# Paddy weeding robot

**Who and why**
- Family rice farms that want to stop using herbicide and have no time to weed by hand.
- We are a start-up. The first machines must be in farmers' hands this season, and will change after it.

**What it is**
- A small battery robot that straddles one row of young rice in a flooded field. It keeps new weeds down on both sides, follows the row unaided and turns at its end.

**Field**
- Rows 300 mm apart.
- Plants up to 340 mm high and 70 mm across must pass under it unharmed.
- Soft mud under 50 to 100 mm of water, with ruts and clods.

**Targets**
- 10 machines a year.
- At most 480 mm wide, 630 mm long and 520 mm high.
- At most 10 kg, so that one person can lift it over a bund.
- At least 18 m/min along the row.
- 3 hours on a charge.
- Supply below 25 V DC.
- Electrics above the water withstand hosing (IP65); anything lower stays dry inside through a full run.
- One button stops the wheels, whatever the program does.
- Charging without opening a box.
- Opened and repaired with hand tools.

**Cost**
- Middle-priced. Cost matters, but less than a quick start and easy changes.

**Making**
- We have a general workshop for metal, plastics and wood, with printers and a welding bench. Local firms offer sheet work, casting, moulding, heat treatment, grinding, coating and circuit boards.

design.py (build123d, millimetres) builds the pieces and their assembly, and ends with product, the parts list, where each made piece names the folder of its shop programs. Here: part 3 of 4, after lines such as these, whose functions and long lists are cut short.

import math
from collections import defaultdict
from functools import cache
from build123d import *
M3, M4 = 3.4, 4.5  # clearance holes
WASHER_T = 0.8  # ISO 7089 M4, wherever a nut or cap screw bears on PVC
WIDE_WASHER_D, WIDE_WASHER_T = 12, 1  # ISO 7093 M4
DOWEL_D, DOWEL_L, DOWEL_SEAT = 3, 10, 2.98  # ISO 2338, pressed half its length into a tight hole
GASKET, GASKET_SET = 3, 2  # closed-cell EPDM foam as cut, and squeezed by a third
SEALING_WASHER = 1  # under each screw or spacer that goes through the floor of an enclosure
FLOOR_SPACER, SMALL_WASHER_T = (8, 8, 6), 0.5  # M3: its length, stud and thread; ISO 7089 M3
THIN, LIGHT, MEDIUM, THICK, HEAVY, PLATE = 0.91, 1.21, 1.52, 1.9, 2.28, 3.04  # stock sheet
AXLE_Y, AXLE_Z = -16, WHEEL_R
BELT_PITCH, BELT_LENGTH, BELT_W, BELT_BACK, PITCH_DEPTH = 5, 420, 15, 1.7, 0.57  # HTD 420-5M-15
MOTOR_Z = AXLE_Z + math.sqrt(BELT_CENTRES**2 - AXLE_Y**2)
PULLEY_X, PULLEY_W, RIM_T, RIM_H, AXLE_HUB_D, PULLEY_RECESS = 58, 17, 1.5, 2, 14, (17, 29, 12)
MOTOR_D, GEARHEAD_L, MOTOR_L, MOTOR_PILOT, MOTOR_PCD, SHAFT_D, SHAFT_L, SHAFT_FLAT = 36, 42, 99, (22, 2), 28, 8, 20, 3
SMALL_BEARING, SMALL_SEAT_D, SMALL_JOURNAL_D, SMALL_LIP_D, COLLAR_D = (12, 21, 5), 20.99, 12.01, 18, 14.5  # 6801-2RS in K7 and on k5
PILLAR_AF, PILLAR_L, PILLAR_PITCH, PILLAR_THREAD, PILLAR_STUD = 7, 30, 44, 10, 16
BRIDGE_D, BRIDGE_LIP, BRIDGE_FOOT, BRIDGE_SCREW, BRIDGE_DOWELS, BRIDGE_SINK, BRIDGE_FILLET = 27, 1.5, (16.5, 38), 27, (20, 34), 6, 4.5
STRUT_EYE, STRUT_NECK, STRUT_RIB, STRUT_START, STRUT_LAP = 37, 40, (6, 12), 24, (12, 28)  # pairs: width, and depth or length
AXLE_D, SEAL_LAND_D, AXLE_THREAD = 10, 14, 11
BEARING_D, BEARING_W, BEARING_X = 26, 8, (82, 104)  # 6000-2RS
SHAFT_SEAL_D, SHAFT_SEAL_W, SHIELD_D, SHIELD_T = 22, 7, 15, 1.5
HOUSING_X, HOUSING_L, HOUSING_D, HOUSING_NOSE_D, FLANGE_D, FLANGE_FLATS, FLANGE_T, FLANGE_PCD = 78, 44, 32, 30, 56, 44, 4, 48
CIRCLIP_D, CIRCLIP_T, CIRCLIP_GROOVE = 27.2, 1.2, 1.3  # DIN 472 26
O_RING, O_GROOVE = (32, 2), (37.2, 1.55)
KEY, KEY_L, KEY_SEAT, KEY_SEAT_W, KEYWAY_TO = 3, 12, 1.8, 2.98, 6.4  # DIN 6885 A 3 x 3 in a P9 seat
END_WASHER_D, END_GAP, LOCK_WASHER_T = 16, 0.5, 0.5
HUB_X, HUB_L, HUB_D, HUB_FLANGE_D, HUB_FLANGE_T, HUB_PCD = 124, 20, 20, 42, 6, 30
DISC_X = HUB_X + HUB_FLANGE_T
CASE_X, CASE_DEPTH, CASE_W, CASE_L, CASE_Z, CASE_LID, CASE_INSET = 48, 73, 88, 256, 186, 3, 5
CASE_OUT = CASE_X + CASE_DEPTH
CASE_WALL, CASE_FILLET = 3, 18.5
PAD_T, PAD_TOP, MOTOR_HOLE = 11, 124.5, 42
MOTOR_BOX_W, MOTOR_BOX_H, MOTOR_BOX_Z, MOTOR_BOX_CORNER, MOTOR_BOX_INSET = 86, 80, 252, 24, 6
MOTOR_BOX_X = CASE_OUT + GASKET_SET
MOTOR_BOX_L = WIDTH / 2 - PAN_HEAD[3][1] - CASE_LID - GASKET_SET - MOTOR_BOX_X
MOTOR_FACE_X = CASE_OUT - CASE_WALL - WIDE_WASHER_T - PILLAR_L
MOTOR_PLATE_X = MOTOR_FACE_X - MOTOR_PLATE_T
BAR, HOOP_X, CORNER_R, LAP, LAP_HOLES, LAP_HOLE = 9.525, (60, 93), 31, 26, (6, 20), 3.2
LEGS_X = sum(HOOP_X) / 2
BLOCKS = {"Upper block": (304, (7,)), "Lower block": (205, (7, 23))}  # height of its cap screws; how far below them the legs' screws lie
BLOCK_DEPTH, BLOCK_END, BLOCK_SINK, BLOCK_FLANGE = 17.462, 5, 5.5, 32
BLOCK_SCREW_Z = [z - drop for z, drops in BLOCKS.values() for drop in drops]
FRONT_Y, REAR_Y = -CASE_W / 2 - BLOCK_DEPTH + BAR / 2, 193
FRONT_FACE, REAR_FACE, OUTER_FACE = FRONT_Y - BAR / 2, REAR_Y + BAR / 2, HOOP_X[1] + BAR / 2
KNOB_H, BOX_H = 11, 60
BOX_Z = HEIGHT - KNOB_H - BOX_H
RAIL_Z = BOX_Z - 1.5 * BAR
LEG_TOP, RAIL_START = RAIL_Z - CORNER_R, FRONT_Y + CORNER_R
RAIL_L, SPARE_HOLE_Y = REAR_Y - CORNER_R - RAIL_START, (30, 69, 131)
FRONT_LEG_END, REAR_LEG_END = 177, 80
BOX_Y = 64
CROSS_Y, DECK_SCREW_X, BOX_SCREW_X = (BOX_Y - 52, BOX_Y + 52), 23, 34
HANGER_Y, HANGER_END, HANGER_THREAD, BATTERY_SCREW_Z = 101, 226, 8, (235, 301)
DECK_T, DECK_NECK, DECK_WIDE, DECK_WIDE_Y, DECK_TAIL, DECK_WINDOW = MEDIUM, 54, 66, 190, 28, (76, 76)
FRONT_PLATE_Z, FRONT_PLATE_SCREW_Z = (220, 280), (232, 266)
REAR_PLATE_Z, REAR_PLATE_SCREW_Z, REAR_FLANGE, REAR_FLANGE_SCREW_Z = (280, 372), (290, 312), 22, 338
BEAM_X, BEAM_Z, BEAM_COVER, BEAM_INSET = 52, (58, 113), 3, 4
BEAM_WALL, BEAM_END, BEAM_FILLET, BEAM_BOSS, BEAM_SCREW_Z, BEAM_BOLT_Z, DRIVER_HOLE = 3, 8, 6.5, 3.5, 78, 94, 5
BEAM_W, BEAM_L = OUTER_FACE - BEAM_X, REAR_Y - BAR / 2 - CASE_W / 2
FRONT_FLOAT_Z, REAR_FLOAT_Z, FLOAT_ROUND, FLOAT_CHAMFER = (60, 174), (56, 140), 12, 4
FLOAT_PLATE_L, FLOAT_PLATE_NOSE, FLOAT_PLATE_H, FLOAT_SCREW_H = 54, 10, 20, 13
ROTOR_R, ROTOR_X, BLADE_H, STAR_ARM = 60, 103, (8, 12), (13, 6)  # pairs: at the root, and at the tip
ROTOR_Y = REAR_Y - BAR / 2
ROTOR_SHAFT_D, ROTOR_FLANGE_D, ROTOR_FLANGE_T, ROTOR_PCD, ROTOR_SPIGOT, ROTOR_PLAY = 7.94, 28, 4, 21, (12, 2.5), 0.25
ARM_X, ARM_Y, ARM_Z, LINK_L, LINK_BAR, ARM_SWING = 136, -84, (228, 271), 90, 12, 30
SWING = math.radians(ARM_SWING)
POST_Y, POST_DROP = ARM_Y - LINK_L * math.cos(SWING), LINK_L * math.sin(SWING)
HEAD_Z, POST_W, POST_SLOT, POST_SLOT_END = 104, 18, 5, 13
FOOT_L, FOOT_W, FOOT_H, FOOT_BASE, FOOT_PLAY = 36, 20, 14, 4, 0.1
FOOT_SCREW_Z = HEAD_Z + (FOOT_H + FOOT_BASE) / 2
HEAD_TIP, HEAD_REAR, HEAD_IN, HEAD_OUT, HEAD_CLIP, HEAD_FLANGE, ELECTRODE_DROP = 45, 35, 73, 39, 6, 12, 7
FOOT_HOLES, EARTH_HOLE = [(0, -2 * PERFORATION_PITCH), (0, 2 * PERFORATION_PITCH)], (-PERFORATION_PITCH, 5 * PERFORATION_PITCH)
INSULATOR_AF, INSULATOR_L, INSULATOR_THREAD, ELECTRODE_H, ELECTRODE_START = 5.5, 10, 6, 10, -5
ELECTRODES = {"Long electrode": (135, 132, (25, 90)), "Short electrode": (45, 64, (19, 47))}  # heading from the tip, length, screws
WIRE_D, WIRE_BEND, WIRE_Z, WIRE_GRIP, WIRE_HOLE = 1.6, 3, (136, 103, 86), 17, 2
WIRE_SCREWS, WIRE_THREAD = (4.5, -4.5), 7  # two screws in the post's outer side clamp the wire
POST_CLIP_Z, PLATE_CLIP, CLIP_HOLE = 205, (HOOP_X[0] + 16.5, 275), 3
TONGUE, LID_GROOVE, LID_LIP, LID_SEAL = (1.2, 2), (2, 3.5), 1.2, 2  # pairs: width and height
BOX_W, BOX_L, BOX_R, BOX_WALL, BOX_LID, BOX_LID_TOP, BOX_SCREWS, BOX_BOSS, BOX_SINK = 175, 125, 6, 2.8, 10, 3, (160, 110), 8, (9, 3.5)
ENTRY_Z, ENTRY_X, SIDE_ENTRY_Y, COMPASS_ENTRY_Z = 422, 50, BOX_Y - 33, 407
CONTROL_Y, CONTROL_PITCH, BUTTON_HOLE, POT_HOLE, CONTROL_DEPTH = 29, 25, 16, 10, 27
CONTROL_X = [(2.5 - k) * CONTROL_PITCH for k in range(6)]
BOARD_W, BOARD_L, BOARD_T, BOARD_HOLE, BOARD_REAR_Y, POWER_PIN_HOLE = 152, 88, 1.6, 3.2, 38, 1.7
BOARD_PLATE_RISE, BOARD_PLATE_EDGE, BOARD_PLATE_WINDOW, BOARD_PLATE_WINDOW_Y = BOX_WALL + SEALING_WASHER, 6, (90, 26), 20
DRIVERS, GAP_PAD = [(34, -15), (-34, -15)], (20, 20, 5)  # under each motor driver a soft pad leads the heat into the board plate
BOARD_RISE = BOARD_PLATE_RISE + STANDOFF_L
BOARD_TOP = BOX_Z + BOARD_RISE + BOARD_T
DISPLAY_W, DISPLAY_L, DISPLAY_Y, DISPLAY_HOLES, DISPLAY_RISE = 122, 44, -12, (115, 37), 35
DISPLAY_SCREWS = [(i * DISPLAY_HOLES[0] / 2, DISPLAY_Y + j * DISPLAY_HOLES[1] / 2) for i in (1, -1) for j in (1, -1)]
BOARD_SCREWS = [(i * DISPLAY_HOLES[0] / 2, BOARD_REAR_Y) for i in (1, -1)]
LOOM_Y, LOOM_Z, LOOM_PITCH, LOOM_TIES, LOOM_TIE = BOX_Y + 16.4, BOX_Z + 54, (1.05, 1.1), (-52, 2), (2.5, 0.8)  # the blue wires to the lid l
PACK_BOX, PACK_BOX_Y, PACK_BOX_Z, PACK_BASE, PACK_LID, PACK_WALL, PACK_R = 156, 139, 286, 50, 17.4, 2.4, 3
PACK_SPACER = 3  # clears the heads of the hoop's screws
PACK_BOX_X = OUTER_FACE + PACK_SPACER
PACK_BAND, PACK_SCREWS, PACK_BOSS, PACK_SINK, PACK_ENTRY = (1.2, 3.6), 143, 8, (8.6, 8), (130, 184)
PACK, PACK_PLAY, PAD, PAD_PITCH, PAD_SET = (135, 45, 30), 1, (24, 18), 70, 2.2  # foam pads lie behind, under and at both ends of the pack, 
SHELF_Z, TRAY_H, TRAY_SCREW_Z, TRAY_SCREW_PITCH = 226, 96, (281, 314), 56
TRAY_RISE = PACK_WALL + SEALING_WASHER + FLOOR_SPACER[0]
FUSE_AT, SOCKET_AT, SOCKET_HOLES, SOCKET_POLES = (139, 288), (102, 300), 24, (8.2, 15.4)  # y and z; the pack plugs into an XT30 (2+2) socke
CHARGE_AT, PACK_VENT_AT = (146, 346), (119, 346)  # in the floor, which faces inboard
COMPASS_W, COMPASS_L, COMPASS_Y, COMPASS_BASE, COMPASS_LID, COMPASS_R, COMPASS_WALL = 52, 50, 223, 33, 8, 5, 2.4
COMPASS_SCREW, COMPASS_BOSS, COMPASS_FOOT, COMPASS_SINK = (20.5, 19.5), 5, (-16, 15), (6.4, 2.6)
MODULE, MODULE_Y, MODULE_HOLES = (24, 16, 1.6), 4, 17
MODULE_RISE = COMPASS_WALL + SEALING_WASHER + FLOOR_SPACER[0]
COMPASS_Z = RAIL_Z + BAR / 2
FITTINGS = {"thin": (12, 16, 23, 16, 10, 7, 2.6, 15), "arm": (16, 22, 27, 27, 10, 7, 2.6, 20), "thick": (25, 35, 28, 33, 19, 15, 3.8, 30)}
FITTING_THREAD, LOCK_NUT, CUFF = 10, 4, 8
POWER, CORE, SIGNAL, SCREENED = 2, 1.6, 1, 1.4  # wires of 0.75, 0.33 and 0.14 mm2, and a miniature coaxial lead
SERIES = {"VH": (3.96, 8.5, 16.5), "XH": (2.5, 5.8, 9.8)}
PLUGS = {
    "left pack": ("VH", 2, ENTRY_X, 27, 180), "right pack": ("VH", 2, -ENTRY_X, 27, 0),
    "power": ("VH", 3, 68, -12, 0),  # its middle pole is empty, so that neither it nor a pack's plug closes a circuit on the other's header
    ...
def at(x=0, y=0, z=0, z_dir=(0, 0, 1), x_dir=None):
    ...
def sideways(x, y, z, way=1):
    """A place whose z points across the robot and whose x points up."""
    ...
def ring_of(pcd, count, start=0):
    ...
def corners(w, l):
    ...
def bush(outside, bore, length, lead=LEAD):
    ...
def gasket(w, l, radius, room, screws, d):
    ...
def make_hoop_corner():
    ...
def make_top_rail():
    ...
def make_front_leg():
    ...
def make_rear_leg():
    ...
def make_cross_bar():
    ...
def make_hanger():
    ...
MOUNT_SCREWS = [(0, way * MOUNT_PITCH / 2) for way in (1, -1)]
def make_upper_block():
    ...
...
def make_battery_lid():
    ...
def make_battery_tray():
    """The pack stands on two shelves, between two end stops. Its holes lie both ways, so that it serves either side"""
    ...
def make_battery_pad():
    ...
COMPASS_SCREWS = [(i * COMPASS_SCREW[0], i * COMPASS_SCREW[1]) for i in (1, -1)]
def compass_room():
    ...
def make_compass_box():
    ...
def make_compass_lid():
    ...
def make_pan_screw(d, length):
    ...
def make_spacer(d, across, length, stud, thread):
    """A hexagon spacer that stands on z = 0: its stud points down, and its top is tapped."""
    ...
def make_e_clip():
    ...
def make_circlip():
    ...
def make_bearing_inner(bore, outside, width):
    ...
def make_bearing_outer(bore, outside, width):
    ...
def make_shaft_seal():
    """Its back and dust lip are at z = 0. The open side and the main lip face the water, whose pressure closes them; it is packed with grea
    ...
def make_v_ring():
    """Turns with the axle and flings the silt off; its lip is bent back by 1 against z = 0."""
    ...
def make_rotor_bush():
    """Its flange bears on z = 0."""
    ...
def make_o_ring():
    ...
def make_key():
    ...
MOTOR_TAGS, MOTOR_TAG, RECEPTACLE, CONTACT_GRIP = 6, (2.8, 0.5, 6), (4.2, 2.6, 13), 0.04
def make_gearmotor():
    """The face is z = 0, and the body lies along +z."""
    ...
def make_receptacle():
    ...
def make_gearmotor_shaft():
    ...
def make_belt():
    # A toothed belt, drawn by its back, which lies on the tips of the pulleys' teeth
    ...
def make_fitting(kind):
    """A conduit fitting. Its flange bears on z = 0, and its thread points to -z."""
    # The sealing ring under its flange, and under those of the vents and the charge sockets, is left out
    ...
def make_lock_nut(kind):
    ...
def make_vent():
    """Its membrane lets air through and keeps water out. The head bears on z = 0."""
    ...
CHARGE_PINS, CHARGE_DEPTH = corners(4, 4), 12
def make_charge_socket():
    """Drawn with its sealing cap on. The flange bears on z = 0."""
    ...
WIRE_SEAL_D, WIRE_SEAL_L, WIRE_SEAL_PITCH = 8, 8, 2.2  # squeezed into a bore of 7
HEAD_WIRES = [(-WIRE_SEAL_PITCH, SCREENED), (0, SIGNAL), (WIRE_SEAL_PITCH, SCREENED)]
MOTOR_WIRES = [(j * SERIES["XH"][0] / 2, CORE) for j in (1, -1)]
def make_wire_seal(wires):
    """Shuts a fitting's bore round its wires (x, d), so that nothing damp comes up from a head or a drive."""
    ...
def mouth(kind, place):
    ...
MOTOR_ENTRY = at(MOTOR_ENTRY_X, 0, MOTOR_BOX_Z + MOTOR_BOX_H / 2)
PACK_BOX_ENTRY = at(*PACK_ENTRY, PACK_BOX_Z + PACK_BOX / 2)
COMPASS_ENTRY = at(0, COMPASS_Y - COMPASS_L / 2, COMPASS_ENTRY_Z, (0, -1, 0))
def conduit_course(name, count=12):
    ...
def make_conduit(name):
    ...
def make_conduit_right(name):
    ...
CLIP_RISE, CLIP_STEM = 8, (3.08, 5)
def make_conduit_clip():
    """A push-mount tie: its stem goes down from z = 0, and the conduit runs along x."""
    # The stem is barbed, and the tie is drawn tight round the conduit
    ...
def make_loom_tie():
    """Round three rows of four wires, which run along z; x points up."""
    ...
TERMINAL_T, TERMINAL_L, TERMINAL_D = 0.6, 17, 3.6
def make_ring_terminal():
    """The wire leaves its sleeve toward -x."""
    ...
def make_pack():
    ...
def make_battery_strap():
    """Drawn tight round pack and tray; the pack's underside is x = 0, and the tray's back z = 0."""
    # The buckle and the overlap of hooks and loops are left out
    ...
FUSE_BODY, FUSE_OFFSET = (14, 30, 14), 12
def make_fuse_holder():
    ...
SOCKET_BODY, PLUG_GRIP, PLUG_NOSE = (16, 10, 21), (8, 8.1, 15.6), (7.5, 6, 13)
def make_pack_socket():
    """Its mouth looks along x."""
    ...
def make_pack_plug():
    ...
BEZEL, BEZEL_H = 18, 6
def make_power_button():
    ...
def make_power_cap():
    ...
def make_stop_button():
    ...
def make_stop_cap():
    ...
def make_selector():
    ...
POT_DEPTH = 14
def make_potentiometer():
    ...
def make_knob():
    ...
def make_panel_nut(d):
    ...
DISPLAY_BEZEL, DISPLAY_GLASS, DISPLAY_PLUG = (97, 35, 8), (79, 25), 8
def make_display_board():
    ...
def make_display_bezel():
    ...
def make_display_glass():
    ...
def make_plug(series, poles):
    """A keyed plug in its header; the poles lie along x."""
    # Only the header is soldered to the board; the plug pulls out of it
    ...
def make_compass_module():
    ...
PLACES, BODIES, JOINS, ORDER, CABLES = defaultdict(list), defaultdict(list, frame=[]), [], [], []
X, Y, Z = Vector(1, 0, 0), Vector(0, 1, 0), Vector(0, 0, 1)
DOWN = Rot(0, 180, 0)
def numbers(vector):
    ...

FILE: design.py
# Screws in metal and plain nuts go in with a medium threadlocker; those in PVC, with one made for plastics
class Fitter:
    """Fits the middle or the left side as drawn, and the right side as its mirror image."""

    def __init__(self, hand="left"):
        self.hand, self.steps, self.body = hand, ORDER, "frame"

    def vector(self, v):
        v = Vector(v)
        return v if self.hand == "left" else Vector(-v.X, v.Y, v.Z)

    def place(self, place):
        plane = Plane(place)
        return Plane(self.vector(plane.origin), x_dir=self.vector(plane.x_dir), z_dir=self.vector(plane.z_dir)).location

    def alike(self, place, spots):
        """Spots in a group that serves both sides: on the right it is turned round, not mirrored."""
        return [self.place(self.place(place) * spot) for spot in spots]

    def copy(self, piece, place, body=None):
        PLACES[piece].append(self.place(place))
        name = f"{piece}-{len(PLACES[piece])}"
        BODIES[body or self.body].append(name)
        return name

    def step(self, names, way=None, travel=40, **more):
        self.steps.append({"put": names, **({"from": numbers(self.vector(way)), "travel": travel} if way else {}), **more})

    def put(self, piece, *places, way=None, travel=40, body=None, **more):
        names = [self.copy(piece, place, body) for place in places]
        self.step(names, way, travel, **more)
        return names[0] if len(names) == 1 else names

    def drive(self, piece, *places, travel=None):
        """Screws, nuts and fittings go in along their own axis."""
        return self.put(piece, *places, way=Plane(places[0]).z_dir, travel=travel or 20)

    def screws(self, size, *places, kind="Screw"):
        return self.drive(f"{kind} {size}", *places, travel=int(size.split("x")[1]) + 2)

    def sealed_screws(self, size, *places):
        self.drive(f"Sealing washer {size[:2]}", *places)
        self.screws(size, *[place * Pos(0, 0, SEALING_WASHER) for place in places])

    def floor_spacers(self, *places):
        """Their studs go out through the floor of an enclosure."""
        self.drive("Sealing washer M3", *places)
        self.drive("Floor spacer", *[place * Pos(0, 0, SEALING_WASHER) for place in places])

    def on_washers(self, piece, *places, aside=None):
        """aside: the move that first brings each into a closed frame."""
        path = {"path": [numbers(self.vector(move)) for move in (Plane(places[0]).z_dir * 20, aside)]} if aside else {"way": Plane(places[0]).z_dir, "travel": 20}
        self.put("Washer M4", *places, **path)
        self.put(piece, *[place * Pos(0, 0, WASHER_T) for place in places], **path)

    def end_screw(self, place, washer="End washer", t=THICK):
        self.drive(washer, place)
        self.drive("Lock washer", place * Pos(0, 0, t))
        self.screws("M4x12", place * Pos(0, 0, t + LOCK_WASHER_T), kind="Button screw")

    def dowels(self, host, *places):
        JOINS.extend([self.drive("Dowel", place * Pos(0, 0, -DOWEL_L / 2)), host, "press"] for place in places)

    def bearing(self, name, place, body, way):
        """Gives the outer ring, and the inner one, which turns with body."""
        rings = [self.copy(f"{name} outer ring", place), self.copy(f"{name} inner ring", place, body)]
        self.step(rings, way, 50)
        return rings

    def fitting(self, kind, place, wall, piece=None, depth=FITTING_THREAD):
        name = self.drive(piece or f"Fitting {kind}", place, travel=depth + 2)
        self.drive(f"Lock nut {kind}", place * Pos(0, 0, -wall) * DOWN, travel=depth - wall + 1)
        return name

    def gasketed(self, name, piece, place, gasket, way, travel=40):
        """The gasket is glued under z = 0 of the piece beforehand, so that it stays there."""
        outer = self.steps
        self.begin()
        JOINS.append([self.put(piece, place), self.put(gasket, place * Pos(0, 0, -GASKET), way=-way), "glue"])
        self.end(name, way, travel, outer)

    def stock_lid(self, name, place):
        """place: the lid's rim."""
        unit = [self.copy(f"{name} lid", place), self.copy(f"{name} seal", place * Pos(0, 0, LID_GROOVE[1] - LID_SEAL))]
        self.step(unit, Plane(place).z_dir)

    def begin(self):
        self.steps = []

    def end(self, name, way, travel, into=ORDER, first=None):
        """Closes a group that was built aside, and puts it in. first: the short move that takes it off its dowels."""
        name = f"{self.hand} {name}"
        into.append({"group": name, "steps": self.steps})
        self.steps = into
        if first:
            self.step([f"@{name}"], path=[numbers(self.vector(move)) for move in (first, way * travel)])
        else:
            self.step([f"@{name}"], way, travel)

    def cable(self, d, finish, *runs):
        """runs: lists of (point, direction), each on the frame or, as (body, list), on another body."""
        runs = [run if isinstance(run, tuple) else ("frame", run) for run in runs]
        CABLES.append({"d": d, "finish": finish, "through": [[body, numbers(self.vector(p)), numbers(self.vector(w))] for body, run in runs for p, w in run]})


def on(place, points, z=0):
    return [place * Pos(x, y, z) for x, y in points]


def fit_hoop(f, x, way, name):
    f.begin()
    heads = (way, 0, 0)
    f.put("Top rail", at(x, RAIL_START, RAIL_Z, (0, 1, 0), heads))
    f.put("Hoop corner", *[at(x, y, LEG_TOP, heads, (0, j, 1)) for y, j in ((RAIL_START, -1), (RAIL_START + RAIL_L, 1))], way=(-way, 0, 0))
    f.step([f.copy("Front leg", at(x, FRONT_Y, FRONT_LEG_END, x_dir=heads)), f.copy("Rear leg", at(x, REAR_Y, REAR_LEG_END, x_dir=heads))], heads)
    laps = [p for s in LAP_HOLES for p in ((RAIL_START + s, RAIL_Z), (RAIL_START + RAIL_L - s, RAIL_Z), (FRONT_Y, LEG_TOP - s), (REAR_Y, LEG_TOP - s))]
    f.screws("M3x10", *[sideways(x + way * BAR / 2, y, z, way) for y, z in laps])
    f.end(name, -Z, 60)
    f.screws("M3x16", *[at(x, y, RAIL_Z - BAR / 2) * DOWN for y in CROSS_Y])


def fit_frame(f):
    fit_hoop(f, HOOP_X[0], -1, "inner hoop")
    fit_hoop(f, HOOP_X[1], 1, "outer hoop")
    f.put("Hanger", at(HOOP_X[1], HANGER_Y, HANGER_END), way=X)
    f.screws("M3x16", at(HOOP_X[1], HANGER_Y, RAIL_Z + BAR / 2))
    for name, (z, drops) in BLOCKS.items():
        f.begin()
        place = at(LEGS_X, -CASE_W / 2, z, (0, -1, 0), (0, 0, 1))
        f.dowels(f.put(name, place), place * Pos(-drops[0], 0) * DOWN)
        f.end(name.lower(), Y, 40)
    for x, way in zip(HOOP_X, (-1, 1)):
        f.screws("M3x16", *[sideways(x + way * BAR / 2, FRONT_Y, z, way) for z in BLOCK_SCREW_Z])
    f.put(f"Rear plate {f.hand}", at(0, REAR_FACE), way=Y)
    f.screws("M3x10", *[at(x, REAR_FACE + MEDIUM, z, (0, 1, 0)) for x in HOOP_X for z in REAR_PLATE_SCREW_Z])


def on_axle(x, way=1):
    return sideways(x, AXLE_Y, AXLE_Z, way)


def on_motor(x, way=1):
    return sideways(x, 0, MOTOR_Z, way)


def on_belt(x):
    """On the axle, with x toward the motor."""
    return at(x, AXLE_Y, AXLE_Z, (1, 0, 0), (0, -AXLE_Y, MOTOR_Z - AXLE_Z))


MOTOR_BOX_AT = sideways(MOTOR_BOX_X, 0, MOTOR_BOX_Z)

def fit_axle(f, wheel):
    unit, key_at = f.steps, lambda k: at(AXLE_X + KEY_Z[k], AXLE_Y, AXLE_Z + AXLE_D / 2 - KEY_SEAT)
    f.put("O-ring", on_axle(CASE_OUT - PAD_T + O_GROOVE[1] / 2), way=-X, travel=70)
    f.begin()
    housing = f.put("Bearing housing", on_axle(HOUSING_X))
    JOINS.append([f.put("Shaft seal", on_axle(HOUSING_X + HOUSING_L - SHIELD_T - SHAFT_SEAL_W), way=-X, travel=60), housing, "press"])
    bearings = [f.bearing("Bearing", on_axle(BEARING_X[1]), wheel, -X)]
    f.put("Bearing spacer", on_axle(BEARING_X[0] + BEARING_W), way=-X, body=wheel)
    f.put("Race spacer", on_axle(BEARING_X[0] + BEARING_W), way=-X)
    bearings.append(f.bearing("Bearing", on_axle(BEARING_X[0]), wheel, -X))
    f.put("Circlip", on_axle(BEARING_X[0] - CIRCLIP_T), way=-X, travel=8)
    axle = f.put("Axle", on_axle(AXLE_X), way=X, travel=75, body=wheel)
    JOINS.extend([ring, seat, "press"] for rings in bearings for ring, seat in zip(rings, (housing, axle)))
    JOINS.append([f.put("V-ring", on_axle(HOUSING_X + HOUSING_L), way=X, body=wheel), axle, "press"])
    JOINS.extend([key, axle, "press"] for key in f.put("Key", key_at(0), key_at(1), way=Z, travel=6, body=wheel))
    f.end("bearing unit", -X, 100, unit)
    f.screws("M3x10", *on(on_axle(HOUSING_X + HOUSING_FLANGE_Z, -1), FLANGE_SCREWS))


def fit_motor(f, shaft):
    unit, face = f.steps, on_motor(MOTOR_PLATE_X, -1)
    f.begin()
    group = f.steps
    motor = [f.copy("Gearmotor", on_motor(MOTOR_FACE_X)), f.copy("Gearmotor shaft", on_motor(MOTOR_FACE_X), shaft)]
    f.step(motor)
    f.begin()
    plate = f.put("Motor plate", on_motor(MOTOR_PLATE_X))
    f.dowels(plate, *on(face, [(-r, 0) for r in BRIDGE_DOWELS]))
    f.end("motor plate", -X, 40, group)
    f.screws("M3x12", *on(face, MOTOR_SCREWS))
    f.begin()
    pulley = f.put("Motor pulley", on_motor(PULLEY_X), body=shaft)
    bearings = [f.bearing("Pulley bearing", on_motor(x), shaft, way) for x, way in ((MOTOR_PLATE_X, X), (BRIDGE_X + BRIDGE_LIP, -X))]
    f.end("motor pulley", -X, 40, group)
    bridge = f.put("Bearing bridge", on_motor(BRIDGE_X), way=-X)
    JOINS.extend([ring, seat, "press"] for rings, host in zip(bearings, (plate, bridge)) for ring, seat in zip(rings, (host, pulley)))
    f.screws("M4x30", on_motor(BRIDGE_X + BRIDGE_SINK, -1) * Pos(-BRIDGE_SCREW, 0), kind="Cap screw")
    f.end("motor", -X, 150, unit)
    f.screws("M4x16", *on(face, PILLARS), kind="Button screw")
    return motor, pulley


def fit_drive(f):
    wheel, case = f"{f.hand} wheel", sideways(CASE_X, 0, CASE_Z)
    f.begin()
    f.put(f"Drive case {f.hand}", case)
    for place in CASE_INSERTS:
        f.drive("Threaded insert", case * place)
    f.fitting("thin", case * CASE_VENT_AT, CASE_WALL, "Vent")
    f.sealed_screws("M4x12", case * DRAIN_AT)
    fit_axle(f, wheel)

    # The pillars' studs pass through the floors of case and motor box, and clamp both between wide washers, at 0.5 N m
    inner, outer = (on(place, PILLARS) for place in (on_motor(CASE_OUT - CASE_WALL, -1), on_motor(MOTOR_BOX_X + CASE_WALL)))
    f.drive("Wide washer", *inner, travel=90)
    f.drive("Pillar", *[place * Pos(0, 0, WIDE_WASHER_T) for place in inner], travel=90)
    f.gasketed("motor box", "Motor box", MOTOR_BOX_AT, "Motor box gasket", X)
    f.drive("Wide washer", *outer)
    f.drive("Nyloc nut M4", *[place * Pos(0, 0, WIDE_WASHER_T) for place in outer])
    entry = f.fitting("thin", MOTOR_ENTRY, CASE_WALL)
    motor, driver = fit_motor(f, f"{f.hand} motor shaft")
    JOINS.extend([name, motor[0], "press"] for name in f.drive("Receptacle", *on(on_motor(MOTOR_FACE_X + MOTOR_L), [(0, MOTOR_TAGS), (0, -MOTOR_TAGS)])))
    f.put("Belt strut", on_belt(MOTOR_PLATE_X), way=-X)
    driven = f.put("Axle pulley", on_axle(PULLEY_X), way=-X, body=wheel)
    belt = f.put("Belt", on_belt(PULLEY_X + (PULLEY_W - BELT_W) / 2), way=-X)
    f.on_washers("Cap screw M4x20", *[place * DOWN for place in on(on_belt(MOTOR_PLATE_X), STRUT_SLOTS, -STRUT_RIB[1])])  # tightened with the belt drawn taut
    f.body = wheel
    f.end_screw(on_axle(PULLEY_X, -1), "Belt flange", HEAVY)
    f.body = "frame"

    # The two lids face each other, 86 apart: an L-key undoes them, and sets the belt, with the drives in place
    cover = sideways(CASE_X - GASKET_SET, 0, CASE_Z, -1)
    f.gasketed("case lid", "Case lid", cover, "Case gasket", -X)
    f.screws("M3x12", *on(cover, CASE_SCREWS, CASE_LID), kind="Button screw")
    f.end("drive", X, 120, first=Y * (DOWEL_L / 2 + 1))
    f.screws("M4x20", *[at(LEGS_X + x, FRONT_FACE + BLOCK_SINK, z, (0, -1, 0)) for z, _ in BLOCKS.values() for _, x in MOUNT_SCREWS], kind="Cap screw")
    return dict(motor=motor, pulleys=[driver, driven], belt=belt, motor_entry=entry)


def fit_wheel(f):
    f.body = f"{f.hand} wheel"
    f.begin()
    disc = on_axle(DISC_X)
    tyre = f.put("Wheel disc", disc)
    f.put("Paddle", *f.alike(disc * Pos(0, 0, PLATE), PADDLE_PLACES), way=X)
    f.screws("M3x5", *f.alike(disc, on(Location(), PADDLE_SCREWS, PLATE + THICK)))
    f.put("Wheel hub", on_axle(HUB_X), way=-X)
    f.screws("M4x8", *on(disc, ring_of(HUB_PCD, 4, 45), PLATE))
    f.end("wheel", X, 100)
    f.end_screw(on_axle(HUB_X + HUB_L))
    f.body = "frame"
    return dict(tyre=tyre)


def fit_beam(f):
    rotor, on_axis = f"{f.hand} rotor", lambda x, way=1: sideways(x, ROTOR_Y, ROTOR_R, way)
    f.begin()
    beam = f.put(f"Side beam {f.hand}", on_axis(BEAM_X))
    f.put("Beam cover", on_axis(BEAM_X - BEAM_COVER) if f.hand == "left" else on_axis(BEAM_X, -1), way=-X)
    f.screws("M3x10", *[p * DOWN for p in on(on_axis(BEAM_X - BEAM_COVER), COVER_SCREWS)])
    JOINS.extend([f.drive("Rotor bush", place), beam, "press"] for place in (on_axis(BEAM_X, -1), on_axis(OUTER_FACE)))
    f.body = rotor
    f.put("Rotor axle", on_axis(ROTOR_AXLE_X), way=X, travel=60)  # the bore between the bushes is packed with waterproof grease
    f.end_screw(on_axis(ROTOR_AXLE_X, -1))
    f.body = "frame"
    f.end("side beam", X, 80)
    for x in BEAM_MOUNT_Z:
        f.on_washers("Cap screw M4x16", at(BEAM_X + x, CASE_W / 2 + BEAM_END, BEAM_SCREW_Z, (0, 1, 0)), aside=X * BEAM_W)
    f.screws("M4x25", *[at(x, REAR_FACE, BEAM_BOLT_Z, (0, 1, 0)) for x in HOOP_X])
    for x in HOOP_X:
        f.on_washers("Nyloc nut M4", at(x, ROTOR_Y - BEAM_END, BEAM_BOLT_Z, (0, -1, 0)), aside=X * BEAM_W)
    f.body = rotor
    star = f.put("Rotor star", on_axis(ROTOR_X), way=X)
    f.screws("M3x6", *on(on_axis(ROTOR_X + THICK), ring_of(ROTOR_PCD, 3)))
    f.body = "frame"
    return dict(star=star)


def fit_floats(f):
    for name, plate, place, way, bottom in (
        ("Front", "Front float plate", at(LEGS_X, FRONT_FACE, FRONT_FLOAT_Z[1], x_dir=(0, -1, 0)), -Y, FRONT_FLOAT_Z[0]),
        ("Rear", f"Rear float plate {f.hand}", at(LEGS_X, REAR_FACE, REAR_FLOAT_Z[1], x_dir=(0, 1, 0)), Y, REAR_FLOAT_Z[0]),
    ):
        f.begin()
        JOINS.append([f.put(f"{name} float {f.hand}", at(z=bottom)), f.put(plate, place, way=Z), "glue"])
        f.end(f"{name.lower()} float", way, 90)
        f.screws("M3x10", *[at(x, place.position.Y + way.Y * HEAVY, place.position.Z + FLOAT_SCREW_H, tuple(way)) for x in HOOP_X])


HEAD = at(ARM_X, POST_Y, HEAD_Z)
HEAD_CLIP_AT = at(ARM_X + LINK_BAR / 2, POST_Y, POST_CLIP_Z, (1, 0, 0), (0, -1, 0))
PLATE_CLIP_AT = at(PLATE_CLIP[0], FRONT_FACE - PLATE, PLATE_CLIP[1], (0, -1, 0))
EARTH_AT = HEAD * Pos(*EARTH_HOLE) * Rot(0, 0, 180)


def electrode_at(name):
    return HEAD * head_edge(ELECTRODES[name][0]) * Pos(0, -ELECTRODE_DROP * Plane(head_edge(ELECTRODES[name][0])).y_dir.Z)


def terminal_at(name):
    return electrode_at(name) * Pos(ELECTRODES[name][2][0], 0, INSULATOR_L + MEDIUM)


def fit_arm(f):
    plate = f.put(f"Front plate {f.hand}", at(0, FRONT_FACE), way=-Y)
    f.screws("M4x12", *[at(x, FRONT_FACE - PLATE, z, (0, -1, 0)) for x in HOOP_X for z in FRONT_PLATE_SCREW_Z])
    JOINS.append([f.drive("Conduit clip", PLATE_CLIP_AT), plate, "press"])

    def pins(y, heights):
        f.put("Pivot pin", *[sideways(ARM_X + LINK_BAR / 2 + 0.1, y, z) for z in heights], way=X, travel=20)
        f.put("E-clip", *[at(ARM_X - LINK_BAR / 2 - 0.2, y, z, (-1, 0, 0), (0, 1, 0)) for z in heights], way=-Y, travel=8)

    slope = (0, -math.cos(SWING), -math.sin(SWING))
    links = [f.copy("Link", at(ARM_X, ARM_Y, z, (1, 0, 0), slope), f"{f.hand} {name} link") for z, name in zip(ARM_Z, ("lower", "upper"))]
    f.step(links, slope)
    pins(ARM_Y, ARM_Z)

    f.body = f"{f.hand} head"
    f.begin()
    head = f.put(f"Head plate {f.hand}", HEAD)

    def clinch(place, holes):
        JOINS.extend([nut, head, "press"] for nut in f.drive("Clinch nut", *[p * DOWN for p in on(place, holes, -LIGHT)], travel=3))

    clinch(HEAD, HEAD_NUTS)
    for name, (_, _, screws) in ELECTRODES.items():
        edge, holes = electrode_at(name), [(s, 0) for s in screws]
        clinch(edge, holes)
        # Each insulator is solid nylon, stud and all; the electrode's screw ends blind in its outer half
        f.drive("Insulator", *on(edge, holes))
        f.drive(name, edge * Pos(0, 0, INSULATOR_L))
        f.drive("Electrode terminal", terminal_at(name))
        f.screws("M3x6", terminal_at(name) * Pos(0, 0, TERMINAL_T), edge * Pos(screws[1], 0, INSULATOR_L + MEDIUM))
    f.drive("Earth terminal", EARTH_AT)
    f.screws("M3x6", EARTH_AT * Pos(0, 0, TERMINAL_T))
    f.put("Post foot", at(ARM_X, POST_Y, HEAD_Z, x_dir=(0, -1, 0)), way=Z)
    f.screws("M3x8", *on(HEAD, FOOT_HOLES, FOOT_BASE))
    hull = f.put(f"Head float {f.hand}", HEAD * Pos(0, 0, -LIGHT), way=-Z)
    JOINS.append([hull, head, "glue"])
    post = f.put("Post", at(ARM_X, POST_Y, POST_FOOT_Z, x_dir=(0, -1 if f.hand == "left" else 1, 0)), way=Z)
    f.screws("M3x25", sideways(ARM_X + FOOT_W / 2, POST_Y, FOOT_SCREW_Z))
    f.drive("Nyloc nut M3", sideways(ARM_X - FOOT_W / 2, POST_Y, FOOT_SCREW_Z, -1))
    JOINS.append([f.put("Nose wire", at(ARM_X, POST_Y, HEAD_Z, x_dir=(0, -1, 0)), way=-Y), hull, "glue"])
    f.screws("M3x6", *[sideways(ARM_X + WIRE_D / 2 + 6, POST_Y + y, WIRE_Z[0]) for y in WIRE_SCREWS])
    JOINS.append([f.drive("Conduit clip", HEAD_CLIP_AT), post, "press"])
    f.end("head", -Y, 60)
    pins(POST_Y, [z - POST_DROP for z in ARM_Z])
    f.body = "frame"
    return dict(links=links, plate=plate)


PACK_BOX_AT = sideways(PACK_BOX_X, PACK_BOX_Y, PACK_BOX_Z)
SOCKET = at(PACK_BOX_X + TRAY_RISE + THIN, *SOCKET_AT, (1, 0, 0), (0, -1, 0))
CHARGE_SOCKET = sideways(PACK_BOX_X, *CHARGE_AT, -1)


def fit_battery(f):
    box, tray = PACK_BOX_AT, PACK_BOX_AT * Pos(0, 0, TRAY_RISE)
    f.begin()
    shell = f.put(f"Battery box {f.hand}", box)
    JOINS.extend([spacer, shell, "glue"] for spacer in f.put("Box spacer", *on(box, PACK_FEET, -PACK_SPACER), way=-X))
    entry = f.fitting("thick", PACK_BOX_ENTRY, PACK_WALL)
    f.fitting("arm", CHARGE_SOCKET, PACK_WALL, "Charge socket", CHARGE_DEPTH)
    f.fitting("thin", sideways(PACK_BOX_X, *PACK_VENT_AT, -1), PACK_WALL, "Vent")
    f.floor_spacers(*on(box, TRAY_SCREWS, PACK_WALL))
    f.drive("Washer M3", *[p * DOWN for p in on(box, TRAY_SCREWS)])
    f.drive("Nut M3", *[p * DOWN for p in on(box, TRAY_SCREWS, -SMALL_WASHER_T)])
    f.end("battery box", X, 80)
    f.sealed_screws("M4x12", *on(box, PACK_FEET, PACK_WALL))
    f.sealed_screws("M3x10", *on(box, REAR_FLANGE_SCREWS, PACK_WALL))
    f.drive("Nyloc nut M3", *[p * DOWN for p in on(box, REAR_FLANGE_SCREWS, -MEDIUM)])

    f.begin()
    sheet, bed, feet = f.put("Battery tray", tray), tray * Pos(SHELF_X + PACK[1] / 2, 0, THIN), [*SOCKET_SCREWS, in_pack_box(*FUSE_AT)]
    middle = THIN + PAD_SET + PAD[1] / 2
    for j in (1, -1):
        shelf, stop = at(TRAY_FLOOR, j * PAD_PITCH / 2, middle, (1, 0, 0), (0, 1, 0)), at(SHELF_X + PACK[1] / 2, j * TRAY_HALF, middle, (0, -j, 0))
        JOINS.extend([f.drive("Battery pad", place), sheet, "glue"] for place in (tray * shelf, bed * Pos(0, j * PAD_PITCH / 2), tray * stop))
    f.put("Fuse holder", tray * Pos(*feet[-1], THIN), way=X)
    socket = f.put("Pack socket", SOCKET, way=X)
    f.screws("M3x8", *on(tray, feet, THIN + 2))
    f.drive("Nyloc nut M3", *[p * DOWN for p in on(tray, feet)])
    f.end("battery tray", X, 60)
    f.screws("M3x6", *on(tray, TRAY_SCREWS, THIN))
    pack = f.put("Battery", bed * Pos(0, 0, PAD_SET), way=X, travel=60)
    strap = f.put("Battery strap", tray * Pos(SHELF_X, 0), in_place="tied")
    JOINS.extend([strap, held, "tie"] for held in (pack, sheet))
    JOINS.append([f.put("Pack plug", SOCKET * Pos(SOCKET_BODY[0] / 2, 0, sum(SOCKET_POLES) / 2), way=-Y, travel=PLUG_NOSE[0] + 1), socket, "press"])  # held by its sprung contacts
    return dict(pack_entry=entry)


def plug_at(name):
    _, _, x, y, turn = PLUGS[name]
    return Pos(x, BOX_Y + y, BOARD_TOP) * Rot(0, 0, turn)


def fit_controls(f):
    box = at(0, BOX_Y, BOX_Z)
    f.put("Control box", box, way=Z)
    f.drive("Sealing washer M4", *on(box, BOX_FEET, BOX_WALL))
    f.begin()
    plate = f.put("Board plate", box * Pos(0, 0, BOARD_PLATE_RISE))
    JOINS.extend([name, plate, "press"] for name in f.put("Clinch standoff", *on(box, DISPLAY_SCREWS + BOARD_SCREWS, BOARD_PLATE_RISE), way=-Z, travel=10))
    JOINS.extend([name, plate, "glue"] for name in f.drive("Gap pad", *on(box, DRIVERS, BOARD_PLATE_RISE + MEDIUM)))
    f.end("board plate", Z, 60)
    f.sealed_screws("M4x12", *on(box, BOX_FEET, BOARD_PLATE_RISE + MEDIUM))
    f.begin()
    board = f.put("Controller board", box * Pos(0, 0, BOARD_RISE))
    JOINS.extend([f.drive(f"Plug {series}{poles}", plug_at(name)), board, "solder"] for name, (series, poles, *_) in PLUGS.items())
    f.end("board", Z, 60)
    f.screws("M3x6", *on(box, BOARD_SCREWS, BOARD_RISE + BOARD_T))
    entries = {name: f.fitting(kind, place, BOX_WALL) for name, (kind, place) in ENTRIES.items()}
    for kind, turn in (("head", 0), ("motor", 90)):
        for name in (f"left {kind}", f"right {kind}"):
            JOINS.append([f.drive(f"{kind.title()} wire seal", ENTRIES[name][1] * Pos(0, 0, -FITTING_THREAD) * DOWN * Rot(0, 0, turn), travel=WIRE_SEAL_L + 1), entries[name], "press"])
    f.drive("Display pillar", *on(box, DISPLAY_SCREWS, BOARD_RISE + BOARD_T))

    # The compass conduit is too short to bow: it goes in first, and the compass box slides onto it along the deck
    conduit = f.put("Compass conduit", Location(), way=Y, travel=CUFF + 2)
    box = at(0, COMPASS_Y, COMPASS_Z)
    f.begin()
    f.put("Compass box", box)
    JOINS.extend([conduit, fitting, "press"] for fitting in (entries["compass"], f.fitting("thin", COMPASS_ENTRY, COMPASS_WALL)))
    f.end("compass box", Y, 60)
    f.sealed_screws("M3x10", *on(box, COMPASS_FEET, COMPASS_WALL))
    f.drive("Nyloc nut M3", *[p * DOWN for p in on(box, COMPASS_FEET, -DECK_T)])
    f.floor_spacers(*on(box, MODULE_SCREWS, COMPASS_WALL))
    f.drive("Nut M3", *[p * DOWN for p in on(box, MODULE_SCREWS, -DECK_T)])
    f.put("Compass module", box * Pos(0, MODULE_Y, MODULE_RISE), way=Z)
    f.screws("M3x6", *on(box, MODULE_SCREWS, MODULE_RISE + MODULE[2]))
    return entries


def close_side(f):
    cover = MOTOR_BOX_AT * Pos(0, 0, MOTOR_BOX_L + GASKET_SET)
    f.gasketed("motor box lid", "Motor box lid", cover, "Motor lid gasket", X)
    f.screws("M3x12", *on(cover, MOTOR_BOX_SCREWS, CASE_LID))
    f.stock_lid("Battery", PACK_BOX_AT * Pos(0, 0, PACK_BASE))
    f.screws("M4x16", *on(PACK_BOX_AT, PACK_CORNERS, PACK_BASE + PACK_SINK[1]))


def close_middle(f):
    display = at(0, BOX_Y + DISPLAY_Y, BOARD_TOP + DISPLAY_RISE)  # it goes in when all other leads are plugged
    f.step([f.copy("Display board", display), *[f.copy(f"Display {part}", display * Pos(0, 0, BOARD_T)) for part in ("bezel", "glass")]], Z)
    f.screws("M3x6", *on(display, corners(*DISPLAY_HOLES), BOARD_T))
    f.put("Loom tie", *[sideways(x, LOOM_Y, LOOM_Z) for x in LOOM_TIES], in_place="tied")
    lid_top = at(0, BOX_Y, BOX_Z + BOX_H)
    f.begin()
    f.stock_lid("Control", lid_top * Pos(0, 0, -BOX_LID))
    controls = on(lid_top, [(x, CONTROL_Y) for x in CONTROL_X])
    for name, place in zip(("Power", "Stop"), controls):
        f.step([f.copy(f"{name} button", place), f.copy(f"{name} cap", place * Pos(0, 0, BEZEL_H))], Z)
    f.drive("Selector", *controls[2:4], travel=40)
    f.drive("Button nut", *[p * Pos(0, 0, -BOX_LID_TOP) * DOWN for p in controls[:4]], travel=35)
    pots = f.put("Potentiometer", *controls[4:], way=-Z)
    f.drive("Potentiometer nut", *controls[4:])
    JOINS.extend([knob, pot, "press"] for knob, pot in zip(f.drive("Knob", *controls[4:]), pots))  # on the knurled shaft, which turns in the bought body
    f.end("control lid", Z, 50)
    f.screws("M4x16", *on(lid_top, corners(*BOX_SCREWS), -BOX_SINK[1]))
    rim = at(0, COMPASS_Y, COMPASS_Z + COMPASS_BASE)
    f.stock_lid("Compass", rim)
    f.screws("M3x12", *on(rim, COMPASS_SCREWS, COMPASS_LID - COMPASS_SINK[1]))


def fit_conduit(f, piece, *fittings):
    name = f.put(piece, Location(), in_place="threaded")
    JOINS.extend([name, fitting, "press"] for fitting in fittings)  # the fitting's claws latch in the conduit's ribs, on a seal


# ---------------------------------------------------------------- wiring inside the boxes


def laid(d, *points):
    """A wire through corners, bent at four diameters."""
    points = [Vector(p) for p in points]
    ways = [(b - a).normalized() for a, b in zip(points, points[1:])]
    run = [(points[0], ways[0])]
    for corner, a, b in zip(points[1:], ways, ways[1:]):
        back = 4 * d * math.tan(math.radians(a.get_angle(b)) / 2)
        run += [(corner - a * back, a), (corner + b * back, b)]
    run.append((points[-1], ways[-1]))
    return [p for k, p in enumerate(run) if not k or (p[0] - run[k - 1][0]).length > 0.3]


def inside(name, x, y):
    """A wire's way through a conduit, off its middle by x and y."""
    return [(p.from_local_coords((x, y)), p.z_dir) for p in conduit_course(name, 8)[0]]


def pole(name, k):
    series, poles, *_ = PLUGS[name]
    return (plug_at(name) * Pos((k - (poles - 1) / 2) * SERIES[series][0], 0, SERIES[series][2])).position


def level(point, z):
    return Vector(point.X, point.Y, z)


def wire_side(f):
    for j, colour in ((1, "red plastic"), (-1, "black plastic")):
        start, run = pole("left motor", (1 + j) // 2), inside("left motor", 0, -j * SERIES["XH"][0] / 2)
        down, tag, bend_z = run[-1][0], Vector(MOTOR_FACE_X + MOTOR_L + RECEPTACLE[2], j * MOTOR_TAGS, MOTOR_Z), MOTOR_Z + MOTOR_D / 2 + 6
        far = tag + X * 7
        f.cable(CORE, colour, laid(CORE, start, level(start, ENTRY_Z), run[0][0])[:-1], run, laid(CORE, down, level(down, bend_z), level(far, bend_z), far, tag)[1:])

        start, run = pole("left pack", (1 - j) // 2), inside("left pack", j * 2, 0)
        door, down = run[0][0] - Y * (FITTINGS["thick"][2] + FITTING_THREAD + 2), run[-1][0]
        out = laid(POWER, start, start + Z * 16, door, run[0][0])[:-1]
        contact = (SOCKET * Pos(0, 0, SOCKET_POLES[(1 - j) // 2])).position
        back, front = contact + Y * SOCKET_BODY[0] / 2, contact - Y * (SOCKET_BODY[0] / 2 + PLUG_GRIP[0])
        fuse, half = Vector(contact.X, FUSE_AT[0], contact.Z), Y * FUSE_BODY[1] / 2  # the red lead goes through the fuse, the black one over it
        f.cable(POWER, colour, out, run, laid(POWER, down, level(down, fuse.Z), fuse + half + Y * 8, fuse + half if j > 0 else back)[1:])
        if j > 0:
            f.cable(POWER, colour, laid(POWER, fuse - half, back))
        f.cable(POWER, colour, laid(POWER, front, front - Y * 12, Vector(contact.X - 5, front.Y - 4, SHELF_Z + PACK[1])))

    # Charging: plus goes to the fuse; minus, the cells' middle tap and the thermistor go to the pack's socket
    top = SOCKET_AT[1] + SOCKET_BODY[1] / 2
    leads = [(CORE, "red plastic", 8.2, FUSE_AT[0] + 11, FUSE_AT[1] + FUSE_OFFSET + FUSE_BODY[0] / 2), (CORE, "black plastic", 15.4, SOCKET_AT[0] + 6, top)]
    leads += [(SIGNAL, "yellow plastic", rise, SOCKET_AT[0] + 6, top) for rise in (6.5, 11)]
    for (d, colour, rise, y, z), pin in zip(leads, (CHARGE_PINS[k] for k in (2, 0, 3, 1))):
        start, end = (CHARGE_SOCKET * Pos(*pin, -CHARGE_DEPTH)).position, Vector(SOCKET.position.X + rise, y, z)
        f.cable(d, colour, laid(d, start, Vector(end.X, start.Y, start.Z), end + Z * 16, end))
    for j in (1, -1):
        front = (SOCKET * Pos(SOCKET_BODY[0] / 2 + PLUG_GRIP[0], 2 * j, sum(SOCKET_POLES) / 2)).position
        f.cable(SIGNAL, "yellow plastic", laid(SIGNAL, front, front - Y * (6 + j), Vector(front.X - 5, front.Y + 2 - j, SHELF_Z + PACK[1])))

    # The head's conduit hangs in a loop between its two clips, so that the arm is free
    head, door = f"{f.hand} head", mouth("arm", ENTRIES["left head"][1]).position
    clip, post = (PLATE_CLIP_AT * Pos(0, 0, CLIP_RISE)).position, (HEAD_CLIP_AT * Pos(0, 0, CLIP_RISE)).position
    on_frame = [(door + Y * CUFF, -Y), (door, -Y), (Vector(46, -76, 365), -Z), (Vector(46, -76, 312), -Z), (clip - X * 3, X), (clip + X * 3, X), (Vector(136, -82, 287), Vector(1, -0.35, 0)), (Vector(178, -122, 250), Vector(0, -0.9, -1))]
    on_head = [(post + Y * 3, -Y), (post - Y * 8, -Y)]
    f.cable(FITTINGS["arm"][4], "black plastic", on_frame, (head, on_head))  # corrugated like the other conduits
    end = on_head[-1][0]
    for k, (name, (x, d)) in enumerate(zip(("Long electrode", None, "Short electrode"), HEAD_WIRES)):
        start, lane = pole("left head", 0.5 + 1.5 * k), ENTRY_X + x  # a screened lead takes two poles; its screen ends in the terminal's sealed sleeve
        into = laid(d, start, Vector(lane, start.Y, ENTRY_Z), Vector(lane, door.Y + CUFF + 6, ENTRY_Z))
        sleeve = Plane((terminal_at(name) if name else EARTH_AT) * Pos(-TERMINAL_L, 0, TERMINAL_D / 2))
        if name:
            over = HEAD.position + Vector(8 * (k - 1), -HEAD_TIP - 8, 14)
            tail = [(end + Vector(k - 1, -14, -20), -Z), (over + Vector(0, 16, 10), Vector(0, -1, -0.6)), (sleeve.origin - sleeve.x_dir * 6 + Z * 6, -Z), (sleeve.origin, sleeve.x_dir)]
        else:
            tail = [(end + Vector(0, -8, -10), -Z), (Vector(ARM_X + 16, POST_Y + 20, HEAD_Z + 22), Vector(0, 1, -0.5)), (sleeve.origin, sleeve.x_dir)]
        f.cable(d, "dark green plastic" if name else "black plastic", into, on_frame, (head, on_head + tail))


def wire_middle(f):
    # The lid's wires have 100 more length, so that it can be laid beside the box and unplugged
    tag = lambda control, x: Vector(CONTROL_X[control] + x, BOX_Y + CONTROL_Y - 1.5, BOX_Z + BOX_H - 2 - (CONTROL_DEPTH if control < 4 else POT_DEPTH))
    for k, x in ((0, -2), (2, 2)):
        start, end = pole("power", k), tag(0, x)
        f.cable(POWER, "red plastic", laid(POWER, start, level(start, end.Z + 4), Vector(start.X, BOX_Y + 10, end.Z + 4), end))
    # The second knob takes plus and minus from the first, which leaves four poles for the stop button's two contacts
    for x, drop in ((2, 3), (-2, 0)):
        start, end = (tag(c, x) + Y * 3 for c in (5, 4))
        out = Y * 9 - Z * drop
        f.cable(SIGNAL, "blue plastic", laid(SIGNAL, start, start + out, end + out, end))
    tags = [tag(5, x) for x in (2, 0, -2)] + [tag(4, 0)] + [tag(c, x) for c in (3, 2) for x in (2, -2)] + [tag(1, x) for x in (5, 2, -2, -5)]
    for k, end in enumerate(tags[::-1]):
        start, high, lane = pole("panel", k), LOOM_Z + (0, -1, 1)[k // 4] * LOOM_PITCH[1], LOOM_Y + (k % 4 - 1.5) * LOOM_PITCH[0]
        turn = Vector(end.X, lane, high)
        ties = [Vector(x, lane, high) for x in LOOM_TIES if x < end.X]
        f.cable(SIGNAL, "blue plastic", laid(SIGNAL, start, level(start, high), Vector(start.X, lane, high), *ties, turn, level(turn, end.Z), end))
    for k, (x, y) in enumerate(corners(1.8, 1.8)):
        start, run = pole("compass", (3, 2, 1, 0)[k]), inside("compass", x, y)
        door, top = run[0][0], start.Z + 5
        pad = Vector(3 - 2 * k, COMPASS_Y + MODULE_Y + 3, COMPASS_Z + MODULE_RISE + MODULE[2] + 2)
        drop = Vector(door.X, BOX_Y + BOARD_L / 2 + 2.5, top)
        into = laid(SIGNAL, run[-1][0], run[-1][0] + Y * 37, pad - Y * 8, pad)[1:]
        f.cable(SIGNAL, "blue plastic", laid(SIGNAL, start, level(start, top), drop, level(drop, door.Z), door)[:-1], run, into)
        start = pole("display", k)
        end = Vector(start.X - plug_at("display").position.X, BOX_Y + DISPLAY_Y, BOARD_TOP + DISPLAY_RISE - DISPLAY_PLUG)
        f.cable(SIGNAL, "red plastic", laid(SIGNAL, start, start + Z * 8, level(end, start.Z + 8), end))

def fit_robot():
    middle, hands = Fitter(), {hand: Fitter(hand) for hand in ("left", "right")}
    middle.put("Deck", at(z=RAIL_Z + BAR / 2 - DECK_T))
    middle.put("Cross bar", *[sideways(-OUTER_FACE, y, RAIL_Z + BAR) for y in CROSS_Y], way=Z)
    middle.screws("M3x10", *[at(x, y, RAIL_Z + BAR / 2 - DECK_T) * DOWN for x, y in DECK_SCREWS])
    sides = {hand: {} for hand in hands}
    for stage in (fit_frame, fit_drive, fit_beam, fit_wheel, fit_floats, fit_arm, fit_battery):
        for hand, f in hands.items():
            sides[hand].update(stage(f) or {})
    entries = fit_controls(middle)
    for hand, f in hands.items():
        fit_conduit(f, f"Motor conduit {hand}", entries[f"{hand} motor"], sides[hand]["motor_entry"])
        fit_conduit(f, f"Battery conduit {hand}", entries[f"{hand} pack"], sides[hand]["pack_entry"])
        wire_side(f)
        close_side(f)
    wire_middle(middle)
    close_middle(middle)
    return sides


def copies(name, piece):
    return [piece.moved(place) for place in PLACES[name]]


if __name__ == "__main__":
    SIDES = fit_robot()
    assembly = Compound(children=[
        *copies("Hoop corner", make_hoop_corner()),  # Hoop corner
        *copies("Top rail", make_top_rail()),  # Top rail
        *copies("Front leg", make_front_leg()),  # Front leg
        *copies("Rear leg", make_rear_leg()),  # Rear leg
        *copies("Cross bar", make_cross_bar()),  # Cross bar
        *copies("Hanger", make_hanger()),  # Hanger
        *copies("Upper block", make_upper_block()),  # Upper block
        *copies("Lower block", make_lower_block()),  # Lower block
        *copies("Side beam left", make_side_beam_left()),  # Side beam left
        *copies("Side beam right", make_side_beam_right()),  # Side beam right
        *copies("Beam cover", make_beam_cover()),  # Beam cover
        *copies("Deck", make_deck()),  # Deck
        *copies("Front plate left", make_front_plate_left()),  # Front plate left
        *copies("Front plate right", make_front_plate_right()),  # Front plate right
        *copies("Rear plate left", make_rear_plate_left()),  # Rear plate left
        *copies("Rear plate right", make_rear_plate_right()),  # Rear plate right
        *copies("Front float plate", make_front_float_plate()),  # Front float plate
        *copies("Rear float plate left", make_rear_float_plate_left()),  # Rear float plate left
        *copies("Rear float plate right", make_rear_float_plate_right()),  # Rear float plate right
        *copies("Front float left", make_front_float_left()),  # Front float left
        *copies("Front float right", make_front_float_right()),  # Front float right
        *copies("Rear float left", make_rear_float_left()),  # Rear float left
        *copies("Rear float right", make_rear_float_right()),  # Rear float right
        *copies("Drive case left", make_drive_case_left()),  # Drive case left
        *copies("Drive case right", make_drive_case_right()),  # Drive case right
        *copies("Case lid", make_case_lid()),  # Case lid
        *copies("Case gasket", make_case_gasket()),  # Case gasket
        *copies("Motor box", make_motor_box()),  # Motor box
        *copies("Motor box lid", make_motor_box_lid()),  # Motor box lid
        *copies("Motor lid gasket", make_motor_lid_gasket()),  # Motor lid gasket
        *copies("Motor box gasket", make_motor_box_gasket()),  # Motor box gasket
        *copies("Motor plate", make_motor_plate()),  # Motor plate
        *copies("Bearing bridge", make_bearing_bridge()),  # Bearing bridge
        *copies("Belt strut", make_belt_strut()),  # Belt strut
        *copies("Motor pulley", make_motor_pulley()),  # Motor pulley
        *copies("Axle pulley", make_axle_pulley()),  # Axle pulley
        *copies("Belt flange", make_belt_flange()),  # Belt flange
        *copies("Bearing housing", make_bearing_housing()),  # Bearing housing
        *copies("Bearing spacer", make_bearing_spacer()),  # Bearing spacer
        *copies("Race spacer", make_race_spacer()),  # Race spacer
        *copies("Axle", make_axle()),  # Axle
        *copies("End washer", make_end_washer()),  # End washer
        *copies("Wheel hub", make_wheel_hub()),  # Wheel hub
        *copies("Wheel disc", make_wheel_disc()),  # Wheel disc
        *copies("Paddle", make_paddle()),  # Paddle
        *copies("Rotor star", make_rotor_star()),  # Rotor star
        *copies("Rotor axle", make_rotor_axle()),  # Rotor axle
        *copies("Link", make_link()),  # Link
        *copies("Post", make_post()),  # Post
        *copies("Post foot", make_post_foot()),  # Post foot
        *copies("Pivot pin", make_pivot_pin()),  # Pivot pin
        *copies("Head plate left", make_head_plate_left()),  # Head plate left
        *copies("Head plate right", make_head_plate_right()),  # Head plate right
        *copies("Head float left", make_head_float_left()),  # Head float left
        *copies("Head float right", make_head_float_right()),  # Head float right
        *copies("Long electrode", make_long_electrode()),  # Long electrode
        *copies("Short electrode", make_short_electrode()),  # Short electrode
        *copies("Nose wire", make_nose_wire()),  # Nose wire
        *copies("Board plate", make_board_plate()),  # Board plate
        *copies("Controller board", make_controller_board()),  # Controller board
        *copies("Battery pad", make_battery_pad()),  # Battery pad
        *copies("Battery tray", make_battery_tray()),  # Battery tray
        *copies("Control box", make_control_box()),  # Control box
        *copies("Control lid", make_control_lid()),  # Control lid
        *copies("Control seal", lid_seal(box_room())),  # Control seal
        *copies("Battery box left", make_battery_box_left()),  # Battery box left
        *copies("Battery box right", make_battery_box_right()),  # Battery box right
        *copies("Battery lid", make_battery_lid()),  # Battery lid
        *copies("Battery seal", lid_seal(pack_room())),  # Battery seal
        *copies("Compass box", make_compass_box()),  # Compass box
        *copies("Compass lid", make_compass_lid()),  # Compass lid
        *copies("Compass seal", lid_seal(compass_room())),  # Compass seal
        *copies("Battery strap", make_battery_strap()),  # Battery strap
        *copies("Charge socket", make_charge_socket()),  # Charge socket
        *copies("Vent", make_vent()),  # Vent
        *copies("Pillar", make_spacer(4, PILLAR_AF, PILLAR_L, PILLAR_STUD, PILLAR_THREAD)),  # Pillar
        *copies("Insulator", make_spacer(3, INSULATOR_AF, INSULATOR_L, INSULATOR_THREAD, INSULATOR_THREAD)),  # Insulator
        *copies("Floor spacer", make_spacer(3, 5.5, *FLOOR_SPACER)),  # Floor spacer
        *copies("Gap pad", block(*GAP_PAD[:2], 1, GAP_PAD[2])),  # Gap pad
        *copies("Loom tie", make_loom_tie()),  # Loom tie
        *copies("Rotor bush", make_rotor_bush()),  # Rotor bush
        *copies("V-ring", make_v_ring()),  # V-ring
        *copies("Circlip", make_circlip()),  # Circlip
        *copies("Shaft seal", make_shaft_seal()),  # Shaft seal
        *copies("Key", make_key()),  # Key
        *copies("Gearmotor", make_gearmotor()),  # Gearmotor
        *copies("Gearmotor shaft", make_gearmotor_shaft()),  # Gearmotor shaft
        *copies("Belt", make_belt()),  # Belt
        *copies("Conduit clip", make_conduit_clip()),  # Conduit clip
        *copies("Fuse holder", make_fuse_holder()),  # Fuse holder
        *copies("Pack socket", make_pack_socket()),  # Pack socket
        *copies("Pack plug", make_pack_plug()),  # Pack plug
        *copies("Receptacle", make_receptacle()),  # Receptacle
        *copies("Head wire seal", make_wire_seal(HEAD_WIRES)),  # Head wire seal
        *copies("Motor wire seal", make_wire_seal(MOTOR_WIRES)),  # Motor wire seal
        *copies("Power button", make_power_button()),  # Power button
        *copies("Power cap", make_power_cap()),  # Power cap
        *copies("Stop button", make_stop_button()),  # Stop button
        *copies("Stop cap", make_stop_cap()),  # Stop cap
        *copies("Selector", make_selector()),  # Selector
        *copies("Potentiometer", make_potentiometer()),  # Potentiometer
        *copies("Knob", make_knob()),  # Knob
        *copies("Display board", make_display_board()),  # Display board
        *copies("Display bezel", make_display_bezel()),  # Display bezel
        *copies("Display glass", make_display_glass()),  # Display glass
        *copies("Display pillar", make_spacer(3, 5.5, DISPLAY_RISE, 6, 7)),  # Display pillar
        *copies("Compass module", make_compass_module()),  # Compass module
        *copies("E-clip", make_e_clip()),  # E-clip
        *copies("O-ring", make_o_ring()),  # O-ring
        *copies("Bearing inner ring", make_bearing_inner(AXLE_D, BEARING_D, BEARING_W)),  # Bearing inner ring
        *copies("Bearing outer ring", make_bearing_outer(AXLE_D, BEARING_D, BEARING_W)),  # Bearing outer ring
        *copies("Pulley bearing inner ring", make_bearing_inner(*SMALL_BEARING)),  # Pulley bearing inner ring
        *copies("Pulley bearing outer ring", make_bearing_outer(*SMALL_BEARING)),  # Pulley bearing outer ring
        *copies("Box spacer", bush(9, M4, PACK_SPACER, 0)),  # Box spacer
        *copies("Lock washer", bush(8, 4.3, LOCK_WASHER_T, 0)),  # Lock washer
        *copies("Sealing washer M3", bush(7.5, 3, SEALING_WASHER, 0)),  # Sealing washer M3
        *copies("Sealing washer M4", bush(9, 4, SEALING_WASHER, 0)),  # Sealing washer M4
        *copies("Washer M3", bush(7, 3.2, SMALL_WASHER_T, 0)),  # Washer M3
        *copies("Washer M4", bush(9, 4.3, WASHER_T, 0)),  # Washer M4
        *copies("Wide washer", bush(WIDE_WASHER_D, 4.3, WIDE_WASHER_T, 0)),  # Wide washer
        *copies("Electrode terminal", make_ring_terminal()),  # Electrode terminal
        *copies("Earth terminal", make_ring_terminal()),  # Earth terminal
        *copies("Battery", make_pack()),  # Battery
        *copies("Button nut", make_panel_nut(BUTTON_HOLE)),  # Button nut
        *copies("Potentiometer nut", make_panel_nut(POT_HOLE)),  # Potentiometer nut
        *copies("Fitting thin", make_fitting("thin")),  # Fitting thin
        *copies("Fitting arm", make_fitting("arm")),  # Fitting arm
        *copies("Fitting thick", make_fitting("thick")),  # Fitting thick
        *copies("Lock nut thin", make_lock_nut("thin")),  # Lock nut thin
        *copies("Lock nut arm", make_lock_nut("arm")),  # Lock nut arm
        *copies("Lock nut thick", make_lock_nut("thick")),  # Lock nut thick
        *copies("Motor conduit left", make_conduit("left motor")),  # Motor conduit left
        *copies("Motor conduit right", make_conduit_right("left motor")),  # Motor conduit right
        *copies("Battery conduit left", make_conduit("left pack")),  # Battery conduit left
        *copies("Battery conduit right", make_conduit_right("left pack")),  # Battery conduit right
        *copies("Compass conduit", make_conduit("compass")),  # Compass conduit
        *copies("Plug VH2", make_plug("VH", 2)),  # Plug VH2
        *copies("Plug VH3", make_plug("VH", 3)),  # Plug VH3
        *copies("Plug XH2", make_plug("XH", 2)),  # Plug XH2
        *copies("Plug XH4", make_plug("XH", 4)),  # Plug XH4
        *copies("Plug XH5", make_plug("XH", 5)),  # Plug XH5
        *copies("Plug XH12", make_plug("XH", 12)),  # Plug XH12
        *copies("Screw M3x5", make_pan_screw(3, 5)),  # Screw M3x5
        *copies("Screw M3x6", make_pan_screw(3, 6)),  # Screw M3x6
